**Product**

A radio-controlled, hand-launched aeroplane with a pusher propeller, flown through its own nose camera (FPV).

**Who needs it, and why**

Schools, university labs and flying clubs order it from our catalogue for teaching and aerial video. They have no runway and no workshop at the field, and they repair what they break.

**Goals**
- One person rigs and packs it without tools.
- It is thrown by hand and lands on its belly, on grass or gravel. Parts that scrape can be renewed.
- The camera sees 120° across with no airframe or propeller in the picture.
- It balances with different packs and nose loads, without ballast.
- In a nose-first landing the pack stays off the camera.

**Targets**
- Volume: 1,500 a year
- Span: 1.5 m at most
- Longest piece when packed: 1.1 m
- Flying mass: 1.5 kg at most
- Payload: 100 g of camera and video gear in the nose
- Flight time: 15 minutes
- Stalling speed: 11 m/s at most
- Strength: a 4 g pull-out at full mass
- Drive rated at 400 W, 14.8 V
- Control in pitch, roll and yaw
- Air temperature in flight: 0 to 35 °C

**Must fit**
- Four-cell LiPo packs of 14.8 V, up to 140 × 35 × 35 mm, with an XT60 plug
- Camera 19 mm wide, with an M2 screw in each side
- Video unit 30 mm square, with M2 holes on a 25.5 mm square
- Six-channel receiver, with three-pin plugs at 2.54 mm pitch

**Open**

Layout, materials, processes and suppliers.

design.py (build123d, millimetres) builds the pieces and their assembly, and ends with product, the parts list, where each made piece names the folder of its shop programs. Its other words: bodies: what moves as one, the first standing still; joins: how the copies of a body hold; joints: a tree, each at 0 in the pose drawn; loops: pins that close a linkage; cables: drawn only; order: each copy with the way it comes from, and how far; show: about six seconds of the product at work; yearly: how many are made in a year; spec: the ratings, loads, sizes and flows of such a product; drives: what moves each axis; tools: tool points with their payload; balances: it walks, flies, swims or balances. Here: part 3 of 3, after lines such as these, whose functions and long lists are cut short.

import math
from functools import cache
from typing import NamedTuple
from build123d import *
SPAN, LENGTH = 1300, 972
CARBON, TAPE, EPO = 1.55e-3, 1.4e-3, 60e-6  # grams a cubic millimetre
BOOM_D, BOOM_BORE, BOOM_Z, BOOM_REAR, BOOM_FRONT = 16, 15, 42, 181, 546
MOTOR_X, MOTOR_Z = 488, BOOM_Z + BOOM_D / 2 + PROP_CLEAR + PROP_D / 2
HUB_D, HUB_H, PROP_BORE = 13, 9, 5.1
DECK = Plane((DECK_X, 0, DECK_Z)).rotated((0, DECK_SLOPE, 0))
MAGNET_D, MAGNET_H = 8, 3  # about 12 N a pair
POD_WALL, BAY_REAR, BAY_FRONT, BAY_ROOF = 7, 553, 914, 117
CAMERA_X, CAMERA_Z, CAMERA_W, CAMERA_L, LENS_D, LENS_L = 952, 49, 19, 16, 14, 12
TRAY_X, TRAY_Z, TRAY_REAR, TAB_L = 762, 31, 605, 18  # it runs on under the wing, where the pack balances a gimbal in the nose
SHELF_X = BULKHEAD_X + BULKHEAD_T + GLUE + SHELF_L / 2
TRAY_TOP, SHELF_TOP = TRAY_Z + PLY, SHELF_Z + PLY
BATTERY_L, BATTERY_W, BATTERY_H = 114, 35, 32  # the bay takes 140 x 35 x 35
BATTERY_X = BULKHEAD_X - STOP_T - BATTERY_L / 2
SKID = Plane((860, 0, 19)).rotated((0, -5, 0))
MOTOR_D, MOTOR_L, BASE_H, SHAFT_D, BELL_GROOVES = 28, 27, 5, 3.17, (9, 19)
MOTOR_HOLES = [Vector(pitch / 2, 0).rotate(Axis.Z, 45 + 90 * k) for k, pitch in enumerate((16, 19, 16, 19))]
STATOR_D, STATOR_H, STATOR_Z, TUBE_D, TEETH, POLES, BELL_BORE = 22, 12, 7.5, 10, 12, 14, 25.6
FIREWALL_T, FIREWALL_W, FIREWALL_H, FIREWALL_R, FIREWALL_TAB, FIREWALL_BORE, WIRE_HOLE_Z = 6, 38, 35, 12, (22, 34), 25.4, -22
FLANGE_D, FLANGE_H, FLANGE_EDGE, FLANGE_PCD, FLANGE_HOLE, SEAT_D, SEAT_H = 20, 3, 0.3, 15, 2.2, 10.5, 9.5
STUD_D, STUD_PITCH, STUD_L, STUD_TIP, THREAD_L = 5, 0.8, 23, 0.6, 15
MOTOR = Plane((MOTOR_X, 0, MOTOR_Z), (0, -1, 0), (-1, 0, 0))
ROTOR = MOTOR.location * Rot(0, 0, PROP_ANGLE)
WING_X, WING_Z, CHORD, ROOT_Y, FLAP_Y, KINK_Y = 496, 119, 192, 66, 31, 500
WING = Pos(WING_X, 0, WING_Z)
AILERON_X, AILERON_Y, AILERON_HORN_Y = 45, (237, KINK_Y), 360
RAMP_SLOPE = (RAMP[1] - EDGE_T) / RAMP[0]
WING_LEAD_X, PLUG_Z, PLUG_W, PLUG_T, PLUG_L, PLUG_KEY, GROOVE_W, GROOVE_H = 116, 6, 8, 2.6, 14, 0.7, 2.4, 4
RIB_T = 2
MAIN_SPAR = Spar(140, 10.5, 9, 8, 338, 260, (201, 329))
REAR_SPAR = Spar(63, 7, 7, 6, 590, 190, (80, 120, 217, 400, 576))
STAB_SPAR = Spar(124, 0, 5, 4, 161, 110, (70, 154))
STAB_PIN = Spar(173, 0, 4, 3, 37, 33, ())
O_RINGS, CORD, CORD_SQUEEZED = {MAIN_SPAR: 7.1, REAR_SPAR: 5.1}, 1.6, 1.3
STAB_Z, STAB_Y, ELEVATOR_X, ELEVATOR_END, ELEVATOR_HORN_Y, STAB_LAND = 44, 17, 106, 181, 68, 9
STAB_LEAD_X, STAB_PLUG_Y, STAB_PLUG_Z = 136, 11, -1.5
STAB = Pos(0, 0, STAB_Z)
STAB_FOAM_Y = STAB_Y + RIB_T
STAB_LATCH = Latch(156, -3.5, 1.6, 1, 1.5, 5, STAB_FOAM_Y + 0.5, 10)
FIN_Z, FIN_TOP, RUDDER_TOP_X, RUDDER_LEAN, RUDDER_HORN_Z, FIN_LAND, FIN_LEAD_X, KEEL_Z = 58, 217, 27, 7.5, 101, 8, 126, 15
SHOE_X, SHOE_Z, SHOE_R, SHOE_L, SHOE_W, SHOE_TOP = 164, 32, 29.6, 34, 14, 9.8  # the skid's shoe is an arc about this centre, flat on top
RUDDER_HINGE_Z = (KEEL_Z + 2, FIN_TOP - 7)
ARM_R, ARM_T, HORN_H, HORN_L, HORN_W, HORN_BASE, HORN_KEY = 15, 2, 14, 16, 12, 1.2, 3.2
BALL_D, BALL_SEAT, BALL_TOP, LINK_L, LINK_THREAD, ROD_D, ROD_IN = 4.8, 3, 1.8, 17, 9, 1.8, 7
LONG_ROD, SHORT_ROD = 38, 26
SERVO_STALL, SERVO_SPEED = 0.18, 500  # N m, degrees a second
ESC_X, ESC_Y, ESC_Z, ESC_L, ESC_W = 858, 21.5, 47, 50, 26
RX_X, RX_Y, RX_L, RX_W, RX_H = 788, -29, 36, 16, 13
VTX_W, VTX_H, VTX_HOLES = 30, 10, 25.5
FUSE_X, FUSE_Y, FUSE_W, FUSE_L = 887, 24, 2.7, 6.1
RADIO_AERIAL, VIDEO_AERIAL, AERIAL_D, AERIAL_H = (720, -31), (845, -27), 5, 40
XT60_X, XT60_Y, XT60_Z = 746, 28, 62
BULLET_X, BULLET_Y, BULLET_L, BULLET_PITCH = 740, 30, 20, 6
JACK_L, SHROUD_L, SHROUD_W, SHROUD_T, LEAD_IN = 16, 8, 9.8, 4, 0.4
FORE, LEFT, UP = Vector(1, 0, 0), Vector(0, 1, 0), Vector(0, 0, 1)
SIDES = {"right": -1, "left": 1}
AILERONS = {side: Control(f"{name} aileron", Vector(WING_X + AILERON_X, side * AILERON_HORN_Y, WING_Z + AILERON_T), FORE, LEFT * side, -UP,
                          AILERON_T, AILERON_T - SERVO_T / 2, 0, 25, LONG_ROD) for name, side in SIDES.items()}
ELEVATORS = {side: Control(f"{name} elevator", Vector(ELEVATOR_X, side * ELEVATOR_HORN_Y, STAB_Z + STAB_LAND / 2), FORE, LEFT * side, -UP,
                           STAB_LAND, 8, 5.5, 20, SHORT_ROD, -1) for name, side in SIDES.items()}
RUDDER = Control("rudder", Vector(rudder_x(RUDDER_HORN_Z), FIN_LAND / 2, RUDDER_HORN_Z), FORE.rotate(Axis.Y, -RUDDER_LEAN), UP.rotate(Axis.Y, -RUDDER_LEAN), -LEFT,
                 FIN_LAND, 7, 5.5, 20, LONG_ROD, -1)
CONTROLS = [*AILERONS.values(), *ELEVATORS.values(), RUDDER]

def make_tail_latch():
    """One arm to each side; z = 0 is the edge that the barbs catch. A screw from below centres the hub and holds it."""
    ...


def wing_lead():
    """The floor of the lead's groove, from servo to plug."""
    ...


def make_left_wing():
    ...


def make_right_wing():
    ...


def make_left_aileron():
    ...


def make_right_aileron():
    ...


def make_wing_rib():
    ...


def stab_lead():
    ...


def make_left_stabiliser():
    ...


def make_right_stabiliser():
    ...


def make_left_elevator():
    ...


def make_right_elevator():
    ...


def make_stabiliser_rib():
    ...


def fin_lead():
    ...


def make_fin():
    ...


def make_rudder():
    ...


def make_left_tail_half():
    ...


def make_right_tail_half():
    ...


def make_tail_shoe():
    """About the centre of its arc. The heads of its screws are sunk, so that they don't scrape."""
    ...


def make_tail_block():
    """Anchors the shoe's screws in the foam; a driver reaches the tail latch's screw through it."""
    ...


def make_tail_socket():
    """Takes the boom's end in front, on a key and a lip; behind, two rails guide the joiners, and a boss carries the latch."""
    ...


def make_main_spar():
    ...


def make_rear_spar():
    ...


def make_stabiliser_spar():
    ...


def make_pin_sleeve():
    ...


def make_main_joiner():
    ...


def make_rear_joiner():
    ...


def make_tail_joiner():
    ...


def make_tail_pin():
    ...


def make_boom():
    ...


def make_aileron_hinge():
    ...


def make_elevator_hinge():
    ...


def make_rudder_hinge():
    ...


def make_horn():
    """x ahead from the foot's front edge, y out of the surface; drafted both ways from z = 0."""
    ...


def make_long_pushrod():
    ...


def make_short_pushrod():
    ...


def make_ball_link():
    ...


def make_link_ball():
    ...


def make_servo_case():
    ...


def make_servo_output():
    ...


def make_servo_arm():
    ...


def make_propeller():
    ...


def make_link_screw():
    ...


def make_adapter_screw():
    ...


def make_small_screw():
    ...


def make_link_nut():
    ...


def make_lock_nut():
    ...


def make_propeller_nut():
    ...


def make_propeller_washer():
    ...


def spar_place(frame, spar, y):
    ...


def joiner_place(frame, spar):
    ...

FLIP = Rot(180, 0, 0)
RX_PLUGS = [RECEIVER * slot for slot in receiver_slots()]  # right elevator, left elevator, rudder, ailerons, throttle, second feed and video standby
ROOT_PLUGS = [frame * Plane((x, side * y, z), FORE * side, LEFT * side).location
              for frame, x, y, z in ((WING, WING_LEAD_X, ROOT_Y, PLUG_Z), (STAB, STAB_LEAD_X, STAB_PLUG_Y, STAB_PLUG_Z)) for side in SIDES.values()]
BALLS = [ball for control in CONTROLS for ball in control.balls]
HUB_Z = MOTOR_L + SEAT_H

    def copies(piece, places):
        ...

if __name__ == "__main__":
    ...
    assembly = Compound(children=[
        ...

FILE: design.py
        *copies(make_adapter_screw(), [ROTOR * Pos(0, 0, MOTOR_L + FLANGE_H) * spot for spot in PolarLocations(FLANGE_PCD / 2, 3)]),  # Adapter screw
        ROTOR * Pos(0, 0, HUB_Z + HUB_H / 2) * make_propeller(),  # Propeller-1
        ROTOR * Pos(0, 0, HUB_Z + HUB_H) * make_propeller_washer(),  # Propeller washer-1
        ROTOR * Pos(0, 0, HUB_Z + HUB_H + 1) * make_propeller_nut(),  # Propeller nut-1

        WING * make_right_wing(),  # Right wing-1
        WING * make_left_wing(),  # Left wing-1
        WING * make_right_aileron(),  # Right aileron-1
        WING * make_left_aileron(),  # Left aileron-1
        *copies(make_aileron_hinge(), [aileron.section(sum(AILERON_Y) / 2 - AILERON_HORN_Y).location for aileron in AILERONS.values()]),  # Aileron hinge
        *copies(make_wing_rib(), [WING * Pos(0, side * (ROOT_Y + RIB_T / 2), 0) for side in SIDES.values()]),  # Wing rib
        *copies(make_main_spar(), [spar_place(WING, MAIN_SPAR, side * (ROOT_Y + RIB_T)) for side in SIDES.values()]),  # Main spar
        *copies(make_rear_spar(), [spar_place(WING, REAR_SPAR, side * (ROOT_Y + RIB_T)) for side in SIDES.values()]),  # Rear spar
        joiner_place(WING, MAIN_SPAR) * make_main_joiner(),  # Main joiner-1
        joiner_place(WING, REAR_SPAR) * make_rear_joiner(),  # Rear joiner-1

        Pos() * make_left_tail_half(),  # Left tail half-1
        Pos() * make_right_tail_half(),  # Right tail half-1
        Pos(SHOE_X, 0, SHOE_Z) * make_tail_shoe(),  # Tail shoe-1
        Pos(SHOE_X, 0, SHOE_TOP) * make_tail_block(),  # Tail block-1
        Pos() * make_tail_socket(),  # Tail socket-1
        STAB * Pos(STAB_LATCH.x, 0, STAB_LATCH.z) * make_tail_latch(),  # Tail latch-1
        STAB * make_right_stabiliser(),  # Right stabiliser-1
        STAB * make_left_stabiliser(),  # Left stabiliser-1
        STAB * make_right_elevator(),  # Right elevator-1
        STAB * make_left_elevator(),  # Left elevator-1
        *copies(make_elevator_hinge(), [elevator.section((STAB_FOAM_Y + ELEVATOR_END) / 2 - ELEVATOR_HORN_Y).location for elevator in ELEVATORS.values()]),  # Elevator hinge
        *copies(make_stabiliser_rib(), [STAB * Pos(0, side * (STAB_Y + RIB_T / 2), 0) for side in SIDES.values()]),  # Stabiliser rib
        *copies(make_stabiliser_spar(), [spar_place(STAB, STAB_SPAR, side * STAB_FOAM_Y) for side in SIDES.values()]),  # Stabiliser spar
        *copies(make_pin_sleeve(), [spar_place(STAB, STAB_PIN, side * STAB_FOAM_Y) for side in SIDES.values()]),  # Pin sleeve
        joiner_place(STAB, STAB_SPAR) * make_tail_joiner(),  # Tail joiner-1
        joiner_place(STAB, STAB_PIN) * make_tail_pin(),  # Tail pin-1
        Pos() * make_fin(),  # Fin-1
        Pos() * make_rudder(),  # Rudder-1
        RUDDER.section(sum(RUDDER_HINGE_Z) / 2 - RUDDER_HORN_Z).location * make_rudder_hinge(),  # Rudder hinge-1

        *copies(make_servo_case(), [control.servo for control in CONTROLS]),  # Servo case
        *copies(make_servo_output(), [control.arm for control in CONTROLS]),  # Servo output
        *copies(make_servo_arm(), [control.arm for control in CONTROLS]),  # Servo arm
        *copies(make_small_screw(), [control.arm * Pos(0, 0, ARM_T / 2) for control in CONTROLS]),  # Arm screw
        *copies(make_horn(), [control.horn for control in CONTROLS]),  # Horn
        *copies(make_long_pushrod(), [control.wire for control in (*AILERONS.values(), RUDDER)]),  # Long pushrod
        *copies(make_short_pushrod(), [control.wire for control in ELEVATORS.values()]),  # Short pushrod
        *copies(make_ball_link(), BALLS),  # Ball link
        *copies(make_link_ball(), BALLS),  # Link ball
        *copies(make_link_screw(), [ball * Pos(0, 0, BALL_TOP) for ball in BALLS]),  # Link screw
        *copies(make_link_nut(), [ball * Pos(0, 0, -BALL_SEAT - ARM_T) * FLIP for ball in BALLS]),  # Link nut
        *copies(make_lock_nut(), [control.wire * Pos(0, 0, z) for control in CONTROLS for z in (ROD_IN, control.rod - ROD_IN - 1.6)]),  # Lock nut
    ])


# Pieces

WHITE, GREY, BLACK, ANODISED = "#f1f1ee plastic", "#8b8e93 plastic", "black plastic", "#1b1b1d anodised"
OUTRUNNER = "brushless outrunner motor 2212 1400 Kv 14.8 V 400 W, N35SH, 8 turns in delta"
SERVO = "digital metal-gear servo 9 g class 5 V 0.18 N m"


def made(name, material, finish, **more):
    return {name: {"folder": name.lower().replace(" ", "_"), "material": material, "finish": finish, **more}}


def bought(name, what, material, finish, grams, **more):
    return {name: {"bought": what, "material": material, "finish": finish, "grams": grams, **more}}


def carbon(name, what, make):
    return bought(name, f"carbon {what}, cut to length", "carbon fibre", BLACK, round(make().volume * CARBON, 1))


def thread(d, pitch, start, end, male=False):
    return {"male": male, "d": d, "pitch": pitch, "from": list(start), "to": list(end)}


PIECES = [
    # "foam" is EPO, steamed at 60 g a litre
    *[made(f"{side} {name}", "foam", WHITE) for name in ("pod half", "wing", "aileron", "tail half", "stabiliser", "elevator") for side in ("Left", "Right")],
    *[made(name, "foam", WHITE) for name in ("Hatch", "Nose lid", "Fin", "Rudder")],
    # What holds wings and tail is ASA, which stands the heat of a closed car
    *[made(name, "ASA", GREY) for name in ("Boom collar", "Boom support", "Centre frame", "Tail socket")],
    *[made(name, "ASA", WHITE) for name in ("Wing rib", "Stabiliser rib", "Wing latch", "Tail latch")],
    *[made(name, "PLA", GREY) for name in ("Nose ring", "Cowl", "Hatch knob", "Camera bracket", "Nose block", "Tail block")],
    *[made(name, "PLA", WHITE) for name in ("Gear socket", "Wear pad", "Nose skid", "Plug holder")],
    made("Tail shoe", "PLA", BLACK),
    *[made(name, "plywood", "plywood") for name in ("Battery tray", "Equipment shelf", "Firewall", "Bulkhead", "Controller mount")],
    *[made(name, "foam", "black foam") for name in ("Battery pad", "Battery stop")],
    made("Horn", "PA6", WHITE),
    bought("Propeller", "two-blade pusher propeller 8 x 5, bore 5, balanced", "PA6-GF30", BLACK, 7),
    bought("Motor cross", "X mount for 2212 motors, holes 16 and 19", "aluminium", ANODISED, 2),
    bought("Propeller adapter", "bolt-on propeller adapter M5 for 2212 motors, serrated seat", "aluminium", ANODISED, 5,
           threads=[thread(STUD_D, STUD_PITCH, (0, 0, SEAT_H + STUD_L - THREAD_L), (0, 0, SEAT_H + STUD_L), True)]),
    *[made(name, "stainless steel 304", "stainless steel", threads=[thread(2, 0.4, (0, 0, z), (0, 0, z + LINK_THREAD), True) for z in (0, length - LINK_THREAD)])
      for name, length in (("Long pushrod", LONG_ROD), ("Short pushrod", SHORT_ROD))],
    carbon("Boom", "tube 16 x 15, roll-wrapped, with one screw hole and a notch in each end", make_boom),
    carbon("Main spar", "tube 9 x 8, plugged", make_main_spar), carbon("Rear spar", "tube 7 x 6, plugged", make_rear_spar),
    carbon("Stabiliser spar", "tube 5 x 4, plugged", make_stabiliser_spar), carbon("Pin sleeve", "tube 4 x 3, plugged", make_pin_sleeve),
    carbon("Main joiner", "telescoping tube 7.9 x 6, ends chamfered", make_main_joiner), carbon("Rear joiner", "telescoping tube 5.9 x 4, ends chamfered", make_rear_joiner),
    carbon("Tail joiner", "telescoping tube 3.9 x 2, ends chamfered", make_tail_joiner), carbon("Tail pin", "ground rod 2.9, ends chamfered", make_tail_pin),
    *[{name: {"bought": f"ORING {O_RINGS[spar]}x{CORD}"}} for name, spar in (("Main friction ring", MAIN_SPAR), ("Rear friction ring", REAR_SPAR))],
    *[bought(f"{name} hinge", f"glass-fibre hinge tape for EPO, two strips back to back, {name.lower()} length", "PET", WHITE, round(make().volume * TAPE, 1), flexible=True)
      for name, make in (("Aileron", make_aileron_hinge), ("Elevator", make_elevator_hinge), ("Rudder", make_rudder_hinge))],
    bought("Motor base", OUTRUNNER, "aluminium", ANODISED, 7, threads=[thread(3, 0.5, hole, hole + UP * BASE_H) for hole in MOTOR_HOLES]),
    bought("Motor stator", OUTRUNNER, "electrical steel M270-35A", "steel", 13), bought("Motor winding", OUTRUNNER, "copper", "copper", 8),
    bought("Motor bearing", OUTRUNNER, "steel", "steel", 0.8), bought("Motor shaft", OUTRUNNER, "steel", "steel", 1.9),
    bought("Motor magnet", OUTRUNNER, "steel", "nickel", 0.55), bought("Motor flux ring", OUTRUNNER, "mild steel S235", "blackened steel", 12.5),
    bought("Motor bell", OUTRUNNER, "aluminium", ANODISED, 6,
           threads=[thread(2, 0.4, spot.position + UP * MOTOR_L, spot.position + UP * (MOTOR_L - 5)) for spot in PolarLocations(FLANGE_PCD / 2, 3)]),
    bought("Servo case", SERVO, "ABS", BLACK, 11),
    bought("Servo output", SERVO, "brass", "brass", 1, threads=[thread(2, 0.4, (0, 0, -ARM_T / 2), (0, 0, -6))]),
    bought("Servo arm", "servo arm 21 teeth, 15 mm", "PA6", WHITE, 0.3),
    bought("Ball link", "ball link M2 with 4.8 ball", "PA6", GREY, 0.3, threads=[thread(2, 0.4, (LINK_L, 0, 0), (LINK_L - LINK_THREAD, 0, 0))]),
    bought("Link ball", "ball link M2 with 4.8 ball", "brass", "brass", 0.35),
    bought("Speed controller", "brushless speed controller 40 A 14.8 V with 5 V 5 A switching regulator, current limit and low-voltage cut-off", "FR4", "#20406a plastic", 40),
    bought("Receiver", "six-channel radio receiver 5 V 0.3 W", "ABS", BLACK, 12),
    bought("Battery", "LiPo pack 4S 14.8 V 2600 mAh 30C with balance lead", "battery", "#2a55a5 plastic", 270),
    *[bought(f"{name} aerial", f"sleeve dipole antenna {band} GHz", "copper", BLACK, 1.5) for name, band in (("Radio", 2.4), ("Video", 5.8))],
    bought("Fuse", "fuse 2 A 125 V, size 2410, sleeved", "PA6", "green plastic", 0.3),
    bought("Battery strap", "hook-and-loop strap 20 x 200", "fabric", "black fabric", 4),
    bought("Power socket", "XT60 connector 60 A", "PA6", "yellow plastic", 3.5), bought("Power plug", "XT60 connector 60 A", "PA6", "yellow plastic", 3.5),
    bought("Bullet plug", "bullet connector 3.5 mm 40 A, sleeved", "brass", "red plastic", 1.5),
    bought("Servo plug", "servo plug, three pins at 2.54", "PA6", "#3a1512 plastic", 0.5),
    bought("Lead socket", "servo socket, three pins at 2.54", "PA6", BLACK, 0.7),
    bought("Camera", "FPV micro camera 19 mm 5 V 1 W", "ABS", BLACK, 8,
           threads=[thread(2, 0.4, (0, side * CAMERA_W / 2, 0), (0, side * (CAMERA_W / 2 - 4.5), 0)) for side in SIDES.values()]),
    bought("Video unit", "digital video transmitter 7 to 26 V 8 W, with low-power standby", "aluminium", "dark grey paint", 19,
           threads=[thread(2, 0.4, spot.position, spot.position + UP * VTX_H / 2) for spot in GridLocations(VTX_HOLES, VTX_HOLES, 2, 2)]),

    *[{name: {"bought": size, "finish": "blackened steel"}} for name, size in (
        ("Tapping screw", "TAPPING 2.5x8"), ("Motor screw", "ISO7380 M3x6"), ("Adapter screw", "ISO4762 M2x6"), ("Link screw", "ISO4762 M2x10"),
        ("Arm screw", "ISO7045 M2x5"), ("Camera screw", "ISO7045 M2x5"), ("Video screw", "ISO7045 M2x5"), ("Link nut", "ISO10511 M2"), ("Lock nut", "ISO4032 M2"),
        ("Propeller nut", "ISO7040 M5"), ("Propeller washer", "ISO7089 M5"))],
    {"Magnet": {"bought": f"MAGNET {MAGNET_D}x{MAGNET_H}"}},
]


# Bodies, joints and joins

def each(name, *numbers):
    return [f"{name}-{k}" for k in numbers]


def put(names, way=None, travel=40):
    step = {"put": [names] if isinstance(names, str) else names}
    return step if way is None else {**step, "from": list(way), "travel": travel}


def stow(names, *moves):
    """It goes in and comes out through the open hatch; the moves lead from its place to there."""
    return {**put(names), "path": [*moves, UP * 100]}


POD = ["Left pod half-1", "Right pod half-1"]
TAIL = ["Left tail half-1", "Right tail half-1"]
PANELS = ["Right wing-1", "Left wing-1", "Right stabiliser-1", "Left stabiliser-1", "Fin-1"]
TAPES = [*each("Aileron hinge", 1, 2), *each("Elevator hinge", 1, 2), "Rudder hinge-1"]
RODS = [*each("Long pushrod", 1, 2), *each("Short pushrod", 1, 2), "Long pushrod-3"]
RADIO_PLUGS = each("Servo plug", *range(len(ROOT_PLUGS) + 1, len(ROOT_PLUGS + RX_PLUGS) + 1))
MOTOR_FIXED = ["Motor base-1", "Motor stator-1", "Motor winding-1", *each("Motor bearing", 1, 2)]
MOTOR_TURNING = ["Motor bell-1", "Motor flux ring-1", "Motor shaft-1", *each("Motor magnet", *range(1, POLES + 1))]

bodies = {"airframe": [], "propeller": [*MOTOR_TURNING, "Propeller adapter-1", *each("Adapter screw", 1, 2, 3), "Propeller-1", "Propeller washer-1", "Propeller nut-1"]}
# Anticlockwise from behind, so that the propeller's drag tightens its right-hand nut
joints = [{"name": "propeller", "type": "hinge", "on": "airframe", "moves": "propeller", "at": MOTOR.origin, "axis": -FORE}]
# 6.8 mN m an ampere, at the controller's limits of 27 A steady and 40 A for 10 s; 15,000 rpm under load
drives = [{"joint": "propeller", "by": ["Motor stator-1", "Motor bell-1"], "rated": 0.18, "peak": 0.27, "speed": 90000}]
loops, linkage_groups, fitting = [], [], []
joins = [
    [*POD, "glue"], [*TAIL, "glue"], ["Hatch knob-1", "Hatch-1", "glue"],
    *[[name, half, "glue"] for half in POD for name in (
        "Nose ring-1", "Cowl-1", "Boom collar-1", "Boom support-1", "Boom-1", "Centre frame-1", "Gear socket-1", "Nose block-1", "Battery tray-1",
        "Firewall-1", *each("Magnet", 1, 2, 3, 4))],
    *[[f"Magnet-{k + 4}", lid, "glue"] for k, lid in zip((1, 2, 3, 4), ("Hatch-1", "Hatch-1", "Nose lid-1", "Nose lid-1"))],
    *[[f"Magnet-{k}", f"Magnet-{k + 4}", "magnet"] for k in (1, 2, 3, 4)],
    *[["Boom-1", name, "glue"] for name in ("Boom collar-1", "Boom support-1", "Tail socket-1")],
    *[[name, half, "glue"] for half in TAIL for name in ("Tail socket-1", "Fin-1", "Tail block-1", "Rudder hinge-1")],
    *[[f"Lead socket-{k}", half, "glue"] for k, half in enumerate(POD[::-1] + TAIL[::-1], 1)],
    ["Battery pad-1", "Battery tray-1", "glue"], ["Controller mount-1", "Battery tray-1", "glue"], ["Battery stop-1", "Bulkhead-1", "glue"],
    ["Camera bracket-1", "Equipment shelf-1", "glue"],
    # These sit on foam tape, and peel off to be changed
    *[[name, "Battery tray-1", "glue"] for name in ("Receiver-1", "Radio aerial-1", "Video aerial-1", "Fuse-1")], ["Speed controller-1", "Controller mount-1", "glue"],
    # The strap closes by hook and loop
    ["Battery strap-1", "Battery-1", "tie"], ["Battery strap-1", "Battery tray-1", "tie"],
    # These plugs hold by the friction of their contacts, and pull out by hand
    *[[plug, "Receiver-1", "press"] for plug in RADIO_PLUGS],
]
for k, (wing, stabiliser) in enumerate(zip(PANELS[:2], PANELS[2:4]), 1):
    joins += [[wing, f"Main spar-{k}", "overmould"], [wing, f"Rear spar-{k}", "overmould"], [wing, f"Wing rib-{k}", "glue"],
              *[[f"Plug holder-{k}", name, "glue"] for name in (wing, f"Wing rib-{k}", f"Servo plug-{k}")],
              [stabiliser, f"Stabiliser spar-{k}", "overmould"], [stabiliser, f"Pin sleeve-{k}", "overmould"], [stabiliser, f"Stabiliser rib-{k}", "glue"],
              [stabiliser, f"Servo plug-{k + 2}", "glue"], [f"Wing rib-{k}", f"Wing latch-{k}", "snap"], [f"Stabiliser rib-{k}", "Tail latch-1", "snap"]]

for k, (control, panel, hinge, wire) in enumerate(zip(CONTROLS, PANELS, TAPES, RODS), 1):
    name, surface, horn_end, arm_end = control.name, f"{control.name.capitalize()}-1", 2 * k - 1, 2 * k
    along, toward_arm = control.along, (control.arm_eye - control.horn_eye).normalized()
    bodies[name] = [surface, f"Horn-{k}", f"Link ball-{horn_end}", f"Link screw-{horn_end}", f"Link nut-{horn_end}"]
    bodies[f"{name} arm"] = [f"Servo output-{k}", f"Servo arm-{k}", f"Arm screw-{k}", f"Link ball-{arm_end}", f"Link screw-{arm_end}", f"Link nut-{arm_end}"]
    bodies[f"{name} rod"] = [wire, *each("Lock nut", horn_end, arm_end), *each("Ball link", horn_end, arm_end)]
    # The servo and the link follow the surface through the loop, and use under 50 of the servo's 90 degrees each way.
    joints += [
        {"name": name, "type": "hinge", "on": "airframe", "moves": name, "at": control.hinge, "axis": UP.rotate(Axis.Y, -RUDDER_LEAN) if control is RUDDER else LEFT,
         "range": [-control.throw, control.throw], "flexes": hinge},
        {"name": f"{name} servo", "type": "hinge", "on": "airframe", "moves": f"{name} arm", "at": control.shaft, "axis": along},
        {"name": f"{name} link", "type": "hinge", "on": f"{name} arm", "moves": f"{name} rod", "at": control.balls[1].position, "axis": along},
    ]
    loops.append({"between": [f"{name} rod", name], "type": "ball", "at": control.balls[0].position})
    # The servo's stall torque and speed, carried to the hinge through the linkage at neutral
    drives.append({"joint": name, "by": [f"Servo case-{k}", f"Servo output-{k}"], "rated": round(SERVO_STALL / 3 * control.leverage, 2),
                   "peak": round(SERVO_STALL * control.leverage, 2), "speed": round(SERVO_SPEED / control.leverage, -1)})
    joins += [[hinge, panel, "glue"], [hinge, surface, "glue"], [f"Horn-{k}", surface, "glue"], [f"Servo case-{k}", panel, "glue"]]
    linkage_groups += [
        {"group": f"{name} pushrod", "steps": [
            put(wire), put(f"Lock nut-{horn_end}", -toward_arm, 15), put([f"Ball link-{horn_end}", f"Link ball-{horn_end}"], -toward_arm, 15),
            put(f"Lock nut-{arm_end}", toward_arm, 15), put([f"Ball link-{arm_end}", f"Link ball-{arm_end}"], toward_arm, 15)]},
        {"group": f"{name} linkage", "steps": [
            put([f"Servo case-{k}", f"Servo output-{k}"]), put(f"Servo arm-{k}", along, 10), put(f"Arm screw-{k}", along, 10), put(f"@{name} pushrod", along, 15),
            put(f"Horn-{k}", -along, 15), put(each("Link screw", horn_end, arm_end), along, 15), put(each("Link nut", horn_end, arm_end), -along, 4)]},
    ]
    behind = -control.ahead + control.out * RAMP_SLOPE * (control in AILERONS.values())
    fitting.append([put(hinge, -control.ahead, 60), put(surface, behind.normalized(), 60), put(f"@{name} linkage", control.out, 30)])

panel_groups = []
for k, (name, side) in enumerate(SIDES.items(), 1):
    panel_groups += [
        {"group": f"{name} plug", "steps": [put(f"Plug holder-{k}"), put(f"Servo plug-{k}", -UP, 15)]},
        {"group": f"{name} wing", "steps": [put([f"Main spar-{k}", f"Rear spar-{k}"]), put(PANELS[k - 1], LEFT * side, 540), put(f"@{name} plug", -UP, 15),
                                            put(f"Wing rib-{k}", -LEFT * side, 45), *fitting[k - 1]]},
        {"group": f"{name} stabiliser", "steps": [put([f"Stabiliser spar-{k}", f"Pin sleeve-{k}"]), put(PANELS[k + 1], LEFT * side, 160),
                                                  put(f"Stabiliser rib-{k}", -LEFT * side, 10), put(f"Servo plug-{k + 2}", -LEFT * side, 15), *fitting[k + 1]]},
    ]

order = [
    *linkage_groups, *panel_groups,
    {"group": "tail", "steps": [put(TAIL[0]), put(["Tail socket-1", "Tail block-1"], -LEFT, 30), put(TAIL[1], -LEFT, 30), put("Tail shoe-1", -UP, 15),
                                put(each("Tapping screw", 17, 18), -UP, 15),
                                put("Tail latch-1", -LEFT, 60), put("Tapping screw-16", -UP, 45), put("Lead socket-3", -LEFT, 25), put("Lead socket-4", LEFT, 25),
                                put("Fin-1", UP, 30), *fitting[4]]},
    # The motor's and the adapter's screws go in with thread-locker.
    {"group": "motor", "steps": [put(MOTOR_FIXED + MOTOR_TURNING), put("Motor cross-1", FORE, 10), put(each("Motor screw", 1, 2, 3, 4), FORE, 10),
                                 put("Propeller adapter-1", -FORE, 10), put(each("Adapter screw", 1, 2, 3), -FORE, 40)]},
    {"group": "camera", "steps": [put("Equipment shelf-1"), put("Video unit-1", UP, 15), put(each("Video screw", 1, 2, 3, 4), -UP, 10), put("Camera bracket-1", UP, 15),
                                  put("Camera-1", UP, 25), put("Camera screw-1", -LEFT, 10), put("Camera screw-2", LEFT, 10)]},
    # The strap is threaded on the bench, and lies open until the pack is in.
    {"group": "tray", "steps": [put("Battery tray-1"), put("Battery pad-1", UP, 10), put("Controller mount-1", UP, 10), {"put": ["Battery strap-1"], "in_place": "threaded"}]},
    {"group": "bulkhead", "steps": [put("Bulkhead-1"), put("Battery stop-1", -FORE, 10)]},
    {"group": "hatch", "steps": [put("Hatch-1"), put("Hatch knob-1", DECK.z_dir, 15), put(each("Magnet", 5, 6), -DECK.z_dir, 10)]},
    {"group": "nose lid", "steps": [put("Nose lid-1"), put(each("Magnet", 7, 8), -DECK.z_dir, 10)]},
    put(POD[0]), put(["Main friction ring-1", "Rear friction ring-1"], -LEFT, 30),
    put(["Centre frame-1", "Boom support-1", "Firewall-1", "Gear socket-1", "Nose block-1"], -LEFT, 60),
    put("@tray", -LEFT, 60), put(POD[1], -LEFT, 60),
    put("Nose ring-1", FORE, 60), put("Cowl-1", UP, 45), put(each("Magnet", 1, 2, 3, 4), DECK.z_dir, 10),
    put("Wing latch-1", -LEFT, 70), put("Tapping screw-14", -LEFT, 70), put("Wing latch-2", LEFT, 70), put("Tapping screw-15", LEFT, 70),
    put("Lead socket-1", -LEFT, 25), put("Lead socket-2", LEFT, 25),
    put(each("Wear pad", 1, 2), -UP, 15), put(each("Tapping screw", 1, 2, 3, 4), -UP, 15),
    put("Nose skid-1", -SKID.z_dir, 15), put(each("Tapping screw", 5, 6, 7, 8), -SKID.z_dir, 15),
    put("@motor", -FORE, 20), put(each("Tapping screw", 9, 10, 11, 12), -FORE, 70),
    put("Boom collar-1", -FORE, 35), put("Boom-1", -FORE, 120), put("Tapping screw-13", -LEFT, 15), put("@tail", -FORE, 75),
    put(["Tail joiner-1", "Tail pin-1"], -LEFT, 150), put("@right stabiliser", -LEFT, 120), put("@left stabiliser", LEFT, 120),
    put(["Main joiner-1", "Rear joiner-1"], -LEFT, 400), put("@right wing", -LEFT, 300), put("@left wing", LEFT, 300),
    # Video gear, controller, radio and pack go in, and come out again, through the open deck; all plugs are pushed home in sight.
    stow("@camera", -FORE * 27, UP * 1.5, -FORE * 120), put("@bulkhead", UP, 60), stow("Speed controller-1", -FORE * 70), put("Fuse-1", UP, 70),
    put(["Receiver-1", "Radio aerial-1", "Video aerial-1"], UP, 100), put(RADIO_PLUGS, UP, 80), stow("Battery-1", -FORE * 78, UP * 35, FORE * 14),
    put(each("Bullet plug", 1, 2, 3), UP, 80), put(["Power socket-1", "Power plug-1"], UP, 60), put("@nose lid", DECK.z_dir, 30), put("@hatch", DECK.z_dir, 30),
    put("Propeller-1", -FORE, 30), put("Propeller washer-1", -FORE, 20), put("Propeller nut-1", -FORE, 20),
]


# Wiring

CORE_D, FEED_D, PHASE_D, POWER_D = 1, 1.5, 3, 3.6  # over the insulation: 28, 22, 16 and 14 AWG
SERVO_CORES = ("#3a2016", "#7a1c14", "#a0521a")  # minus, plus, signal


def headings(spots):
    legs = [(b - a).normalized() for a, b in zip(spots, spots[1:])]
    return [(before + after).normalized() for before, after in zip(legs[:1] + legs, legs + legs[-1:])]


def cable(d, colour, *points):
    spots = [Vector(point) for point in points]
    return {"d": d, "finish": f"{colour} rubber", "through": [["airframe", spot, way] for spot, way in zip(spots, headings(spots))]}


def ribbon(colours, side, *points, d=CORE_D):
    """Cores side by side, which start out spread along side and then follow the bends without twisting."""
    spots, sides = [Vector(point) for point in points], []
    for way in headings(spots):
        side = (side - way * side.dot(way)).normalized()
        sides.append(side)
    return [cable(d, colour, *(spot + side * d * (k - (len(colours) - 1) / 2) for spot, side in zip(spots, sides))) for k, colour in enumerate(colours)]


def into(plug):
    """The last points of a lead that comes from behind and drops into a plug on the receiver; the bow is slack to unplug it."""
    return [(plug * Pos(0, lag, PLUG_L + rise)).position for lag, rise in ((20, 22), (4, 15), (0, 5), (0, 0))]


def on_side(side, *points):
    return [(x, side * y, z) for x, y, z in points]


def aileron_leads(side):
    start, end = [(WING * Pos(point - UP * 1.6)).position for point in wing_lead()]
    x, z = WING_X + WING_LEAD_X, WING_Z + PLUG_Z
    shoulder = [(x, ROOT_Y + SHROUD_L - JACK_L, z), (x, 18, z), (x, 11, z - 1.5), (x, 5, z - 10), (x + 4, 2, 104)]
    return [*ribbon(SERVO_CORES, UP, *on_side(side, start, (start + end) / 2, end + LEFT * 10, end + LEFT, (x, end.Y - 4, z - 2), (x, ROOT_Y + PLUG_L, z - 0.5))),
            *ribbon(SERVO_CORES, FORE, *on_side(side, *shoulder), (635, side - 16, 93), (675, side - 31, 88), (740, side - 31, 87), *into(RX_PLUGS[3]))]


def boom_run(y, z, plug):
    """Through the boom, and along the bay's right wall to the receiver."""
    return [(BOOM_REAR + 4, y, z), (BOOM_REAR + 30, y, z), (BOOM_FRONT - 20, y, z), (BAY_REAR + 4, y, z), (580, y - 6, z + 9), (615, y - 22, z + 28),
            (675, y - 32, z + 38), (735, y - 32, z + 38), *into(plug)]


def elevator_leads(side, plug):
    start, end = [(STAB * Pos(point - UP * 1.6)).position for point in stab_lead()]
    x, z, jack = STAB_LEAD_X, STAB_Z + STAB_PLUG_Z, STAB_PLUG_Y + SHROUD_L - JACK_L
    return [*ribbon(SERVO_CORES, UP, *on_side(side, start, end + (start - end) * 0.2, (x, STAB_PLUG_Y + PLUG_L, z - 0.5))),
            *ribbon(SERVO_CORES, UP, *on_side(side, (x, jack, z), (x, 1.2, z + 2.5), (x + 6, 1.5, 47.8), (165, 2, 48.5), (175, 2, 47.6)), *boom_run(2 * side, BOOM_Z + 1, plug))]


def rudder_lead():
    start, end = [point - LEFT * 1.6 for point in fin_lead()]
    return ribbon(SERVO_CORES, LEFT, start, end + (start - end) * 0.1, (129, -4, 52.5), (136, -3.5, 50.8), (168, -1, 50.8), *boom_run(0, BOOM_Z + 4.5, RX_PLUGS[2]))


def phase_leads(k, colour):
    """From the controller to a bullet plug under the hatch, and on up the pylon."""
    z, close, hole, esc = ESC_Z + k * BULLET_PITCH, k * PHASE_D, MOTOR_Z + WIRE_HOLE_Z, ESC_X - ESC_L / 2
    return [cable(PHASE_D, colour, (esc, ESC_Y + 1.5, z), (esc - 15, ESC_Y + 3, z), (785, BULLET_Y, z), (BULLET_X + BULLET_L, BULLET_Y, z)),
            cable(PHASE_D, colour, (BULLET_X, BULLET_Y, z), (715, BULLET_Y - 1, z + 3), (660, 22 - close, 68 + close), (600, 14 - close, 84), (562, 4 - close, 92),
                  (542, -close, 96), (531, -close, 110), (529, -close, 127), (520, -close, 137.5), (505, -close, hole), (493, -close, hole), (487.5, -close, hole + 2.3),
                  (MOTOR_X - 3, -close, MOTOR_Z - MOTOR_D / 2))]


def power_leads(k, colour):
    """The pack's lead turns forward, with slack for 130 of the pack's travel; further aft the pack lies end for end."""
    apart, z, pack, esc = k * POWER_D, XT60_Z + 4, BATTERY_X - BATTERY_L / 2, ESC_X + ESC_L / 2 - 6 + k * POWER_D
    y, radius = XT60_Y + apart, 16 + apart
    bight = [Vector(XT60_X - 24, y - radius, z + 1) + (-LEFT * radius).rotate(Axis.Z, -turn) for turn in range(0, 181, 45)]
    return [cable(POWER_D, colour, (pack, -apart, 54), (pack - 22, -apart, 55), (XT60_X - 12, bight[0].Y, z), *bight, (XT60_X - 8, y, z)),
            cable(POWER_D, colour, (XT60_X + 16, y, z), (845, y - 1, z - 2 + k), (esc - 8, ESC_Y + 4 + k * 2, z - 1 + k), (esc, ESC_Y + 2, ESC_Z + ESC_W / 2))]


def video_feed():
    """Tapped at the controller's input, and led through the bulkhead's left window; the fuse lies in the live core."""
    x, y, z, unit = ESC_X + ESC_L / 2, ESC_Y + 1.5, TRAY_TOP + FUSE_W / 2, SHELF_X - VTX_W / 2 + 6
    return [cable(CORE_D, "red", (x, y, z + 1), (FUSE_X, FUSE_Y, z)),
            cable(CORE_D, "red", (FUSE_X + FUSE_L, FUSE_Y, z), (900, y, 37), (908, y - 1, 42), (unit - 1, y - 4, 43), (unit, VTX_W / 2, 43)),
            cable(CORE_D, "black", (x, y, 39), (900, y, 41), (908, y - 1, 44.5), (unit - 1, y - 4, 45), (unit, VTX_W / 2, 45))]


def regulator_lead(colours, lift, plug):
    """Along the tray, and round behind the pack's rearmost place."""
    x, z = TRAY_REAR + 5, TRAY_TOP + lift
    return ribbon(colours, LEFT, (ESC_X - ESC_L / 2, ESC_Y + 2.5, z + 1), (810, 25, z), (780, 25, z), (x + 45, 25, z), (x + 20, 24, z), (x + 4, 17, z), (x, 0, z),
                  (x + 4, -17, z), (x + 20, -24, z), (x + 45, -24, z + 1), (715, -24, z + 14), (745, -25, z + 34), *into(plug), d=FEED_D)


def standby_lead():
    """From the signal pin of the sixth channel, through the bulkhead's right window."""
    pin, unit = (RX_PLUGS[5] * Pos(-2.54, 0, PLUG_L)).position, SHELF_X - 4
    return cable(CORE_D, SERVO_CORES[2], pin, pin + UP * 5, pin + (8, 0, 11), (820, -32, 56), (VIDEO_AERIAL[0], -32, 50), (880, -27, 47), (906, -24, 47),
                 (unit - 3, -22, 45.5), (unit, -18, 44), (unit, -VTX_W / 2, 43))


# Rails. Pack, 14.8 V, 40 A: XT60, 14 AWG to the speed controller, three 16 AWG phases with bullets to the motor (sensorless);
#   from the controller's input through a 2 A fuse to the video unit, 0.6 A, which feeds the camera through its ribbon.
#   The video unit has no ram air on the ground, and stands by at 1.5 W until the arming switch wakes it by the receiver's sixth channel.
# Regulator in the controller, 5 V, 5 A and 7 A in peaks: the throttle lead and a second feed, both 22 AWG, 2.1 A each, to the receiver;
#   from there a Y-lead to the aileron servos through the root plugs, and three leads through the boom to the tail.
#   A stalled servo takes 0.8 A, so all five and the receiver take 4.1 A. The elevator servos face opposite ways,
#   so each has a channel of its own, one of them reversed.
# Stop: the controller holds the motor to 27 A after 10 s at full throttle, and cuts it on overload, lost signal or a low pack;
#   the XT60 is the main switch. The motor's circuit has no fuse.
cables = [
    *power_leads(1, "red"), *power_leads(-1, "black"), *phase_leads(-1, "black"), *phase_leads(0, "red"), *phase_leads(1, "blue"), *video_feed(),
    *regulator_lead(SERVO_CORES, 1, RX_PLUGS[4]), *regulator_lead(SERVO_CORES[:2], 2.6, RX_PLUGS[5]), standby_lead(),
    *aileron_leads(-1), *aileron_leads(1), *elevator_leads(-1, RX_PLUGS[0]), *elevator_leads(1, RX_PLUGS[1]), *rudder_lead(),
    *ribbon(("black", "red", "yellow"), LEFT, (CAMERA_X + 5 - CAMERA_L, -5, 54), (935, -8, 54.5), (930, -12, 52), (928, -12.5, SHELF_TOP + VTX_H)),
    # coaxial leads to the aerials
    cable(1.4, "black", (SHELF_X - 8, -VTX_W / 2, 44), (913, -20, 44), (906, -22.5, 42), (880, -25, 38), (VIDEO_AERIAL[0] + AERIAL_D / 2, VIDEO_AERIAL[1], TRAY_TOP + 4)),
    cable(1.1, "grey", (RX_X - RX_L / 2, RADIO_AERIAL[1], TRAY_TOP + 4), (RADIO_AERIAL[0] + AERIAL_D / 2, RADIO_AERIAL[1], TRAY_TOP + 4)),
]

product = {
    "name": "Pusher FPV aeroplane",
    "yearly": 1500,
    "pieces": {name: piece for entry in PIECES for name, piece in entry.items()},
    "bodies": bodies,
    "joins": joins,
    "joints": joints,
    "loops": loops,
    "drives": drives,
    "tools": [{"on": "Camera-1", "at": [CAMERA_X + 5 + LENS_L, 0, CAMERA_Z], "payload_kg": 0.1}],
    "balances": True,  # it flies
    "cables": cables,
    "order": order,
    "show": [
        {"move": {"propeller": 720, "right elevator": 20, "left elevator": 20}, "seconds": 1.2, "steady": True},
        {"move": {"propeller": 1620, "right elevator": 0, "left elevator": 0, "right aileron": 25, "left aileron": -25, "rudder": 20}, "seconds": 1.2, "steady": True},
        {"move": {"propeller": 2880, "right aileron": -25, "left aileron": 25, "rudder": -20}, "seconds": 1.6, "steady": True},
        {"move": {"propeller": 3780, "right aileron": 0, "left aileron": 0, "rudder": 0, "right elevator": -20, "left elevator": -20}, "seconds": 1.2, "steady": True},
        {"move": {"propeller": 4320, "right elevator": 0, "left elevator": 0}, "seconds": 0.8, "steady": True},
    ],
    "spec": {"size": [LENGTH, SPAN, None], "grams": 1300, "volts": 14.8, "watts": 400, "run_hours": 0.25,
             # a 4 g pull-out at full thrust, estimated
             "loads": [*[{"on": panel, "newtons": 29, "way": UP, "at": [WING_X + MAIN_SPAR.x, side * SPAN / 4, WING_Z]} for panel, side in zip(PANELS, SIDES.values())],
                       {"on": "Propeller-1", "newtons": 14, "way": FORE, "at": (MOTOR.location * Pos(0, 0, HUB_Z)).position}]},
}
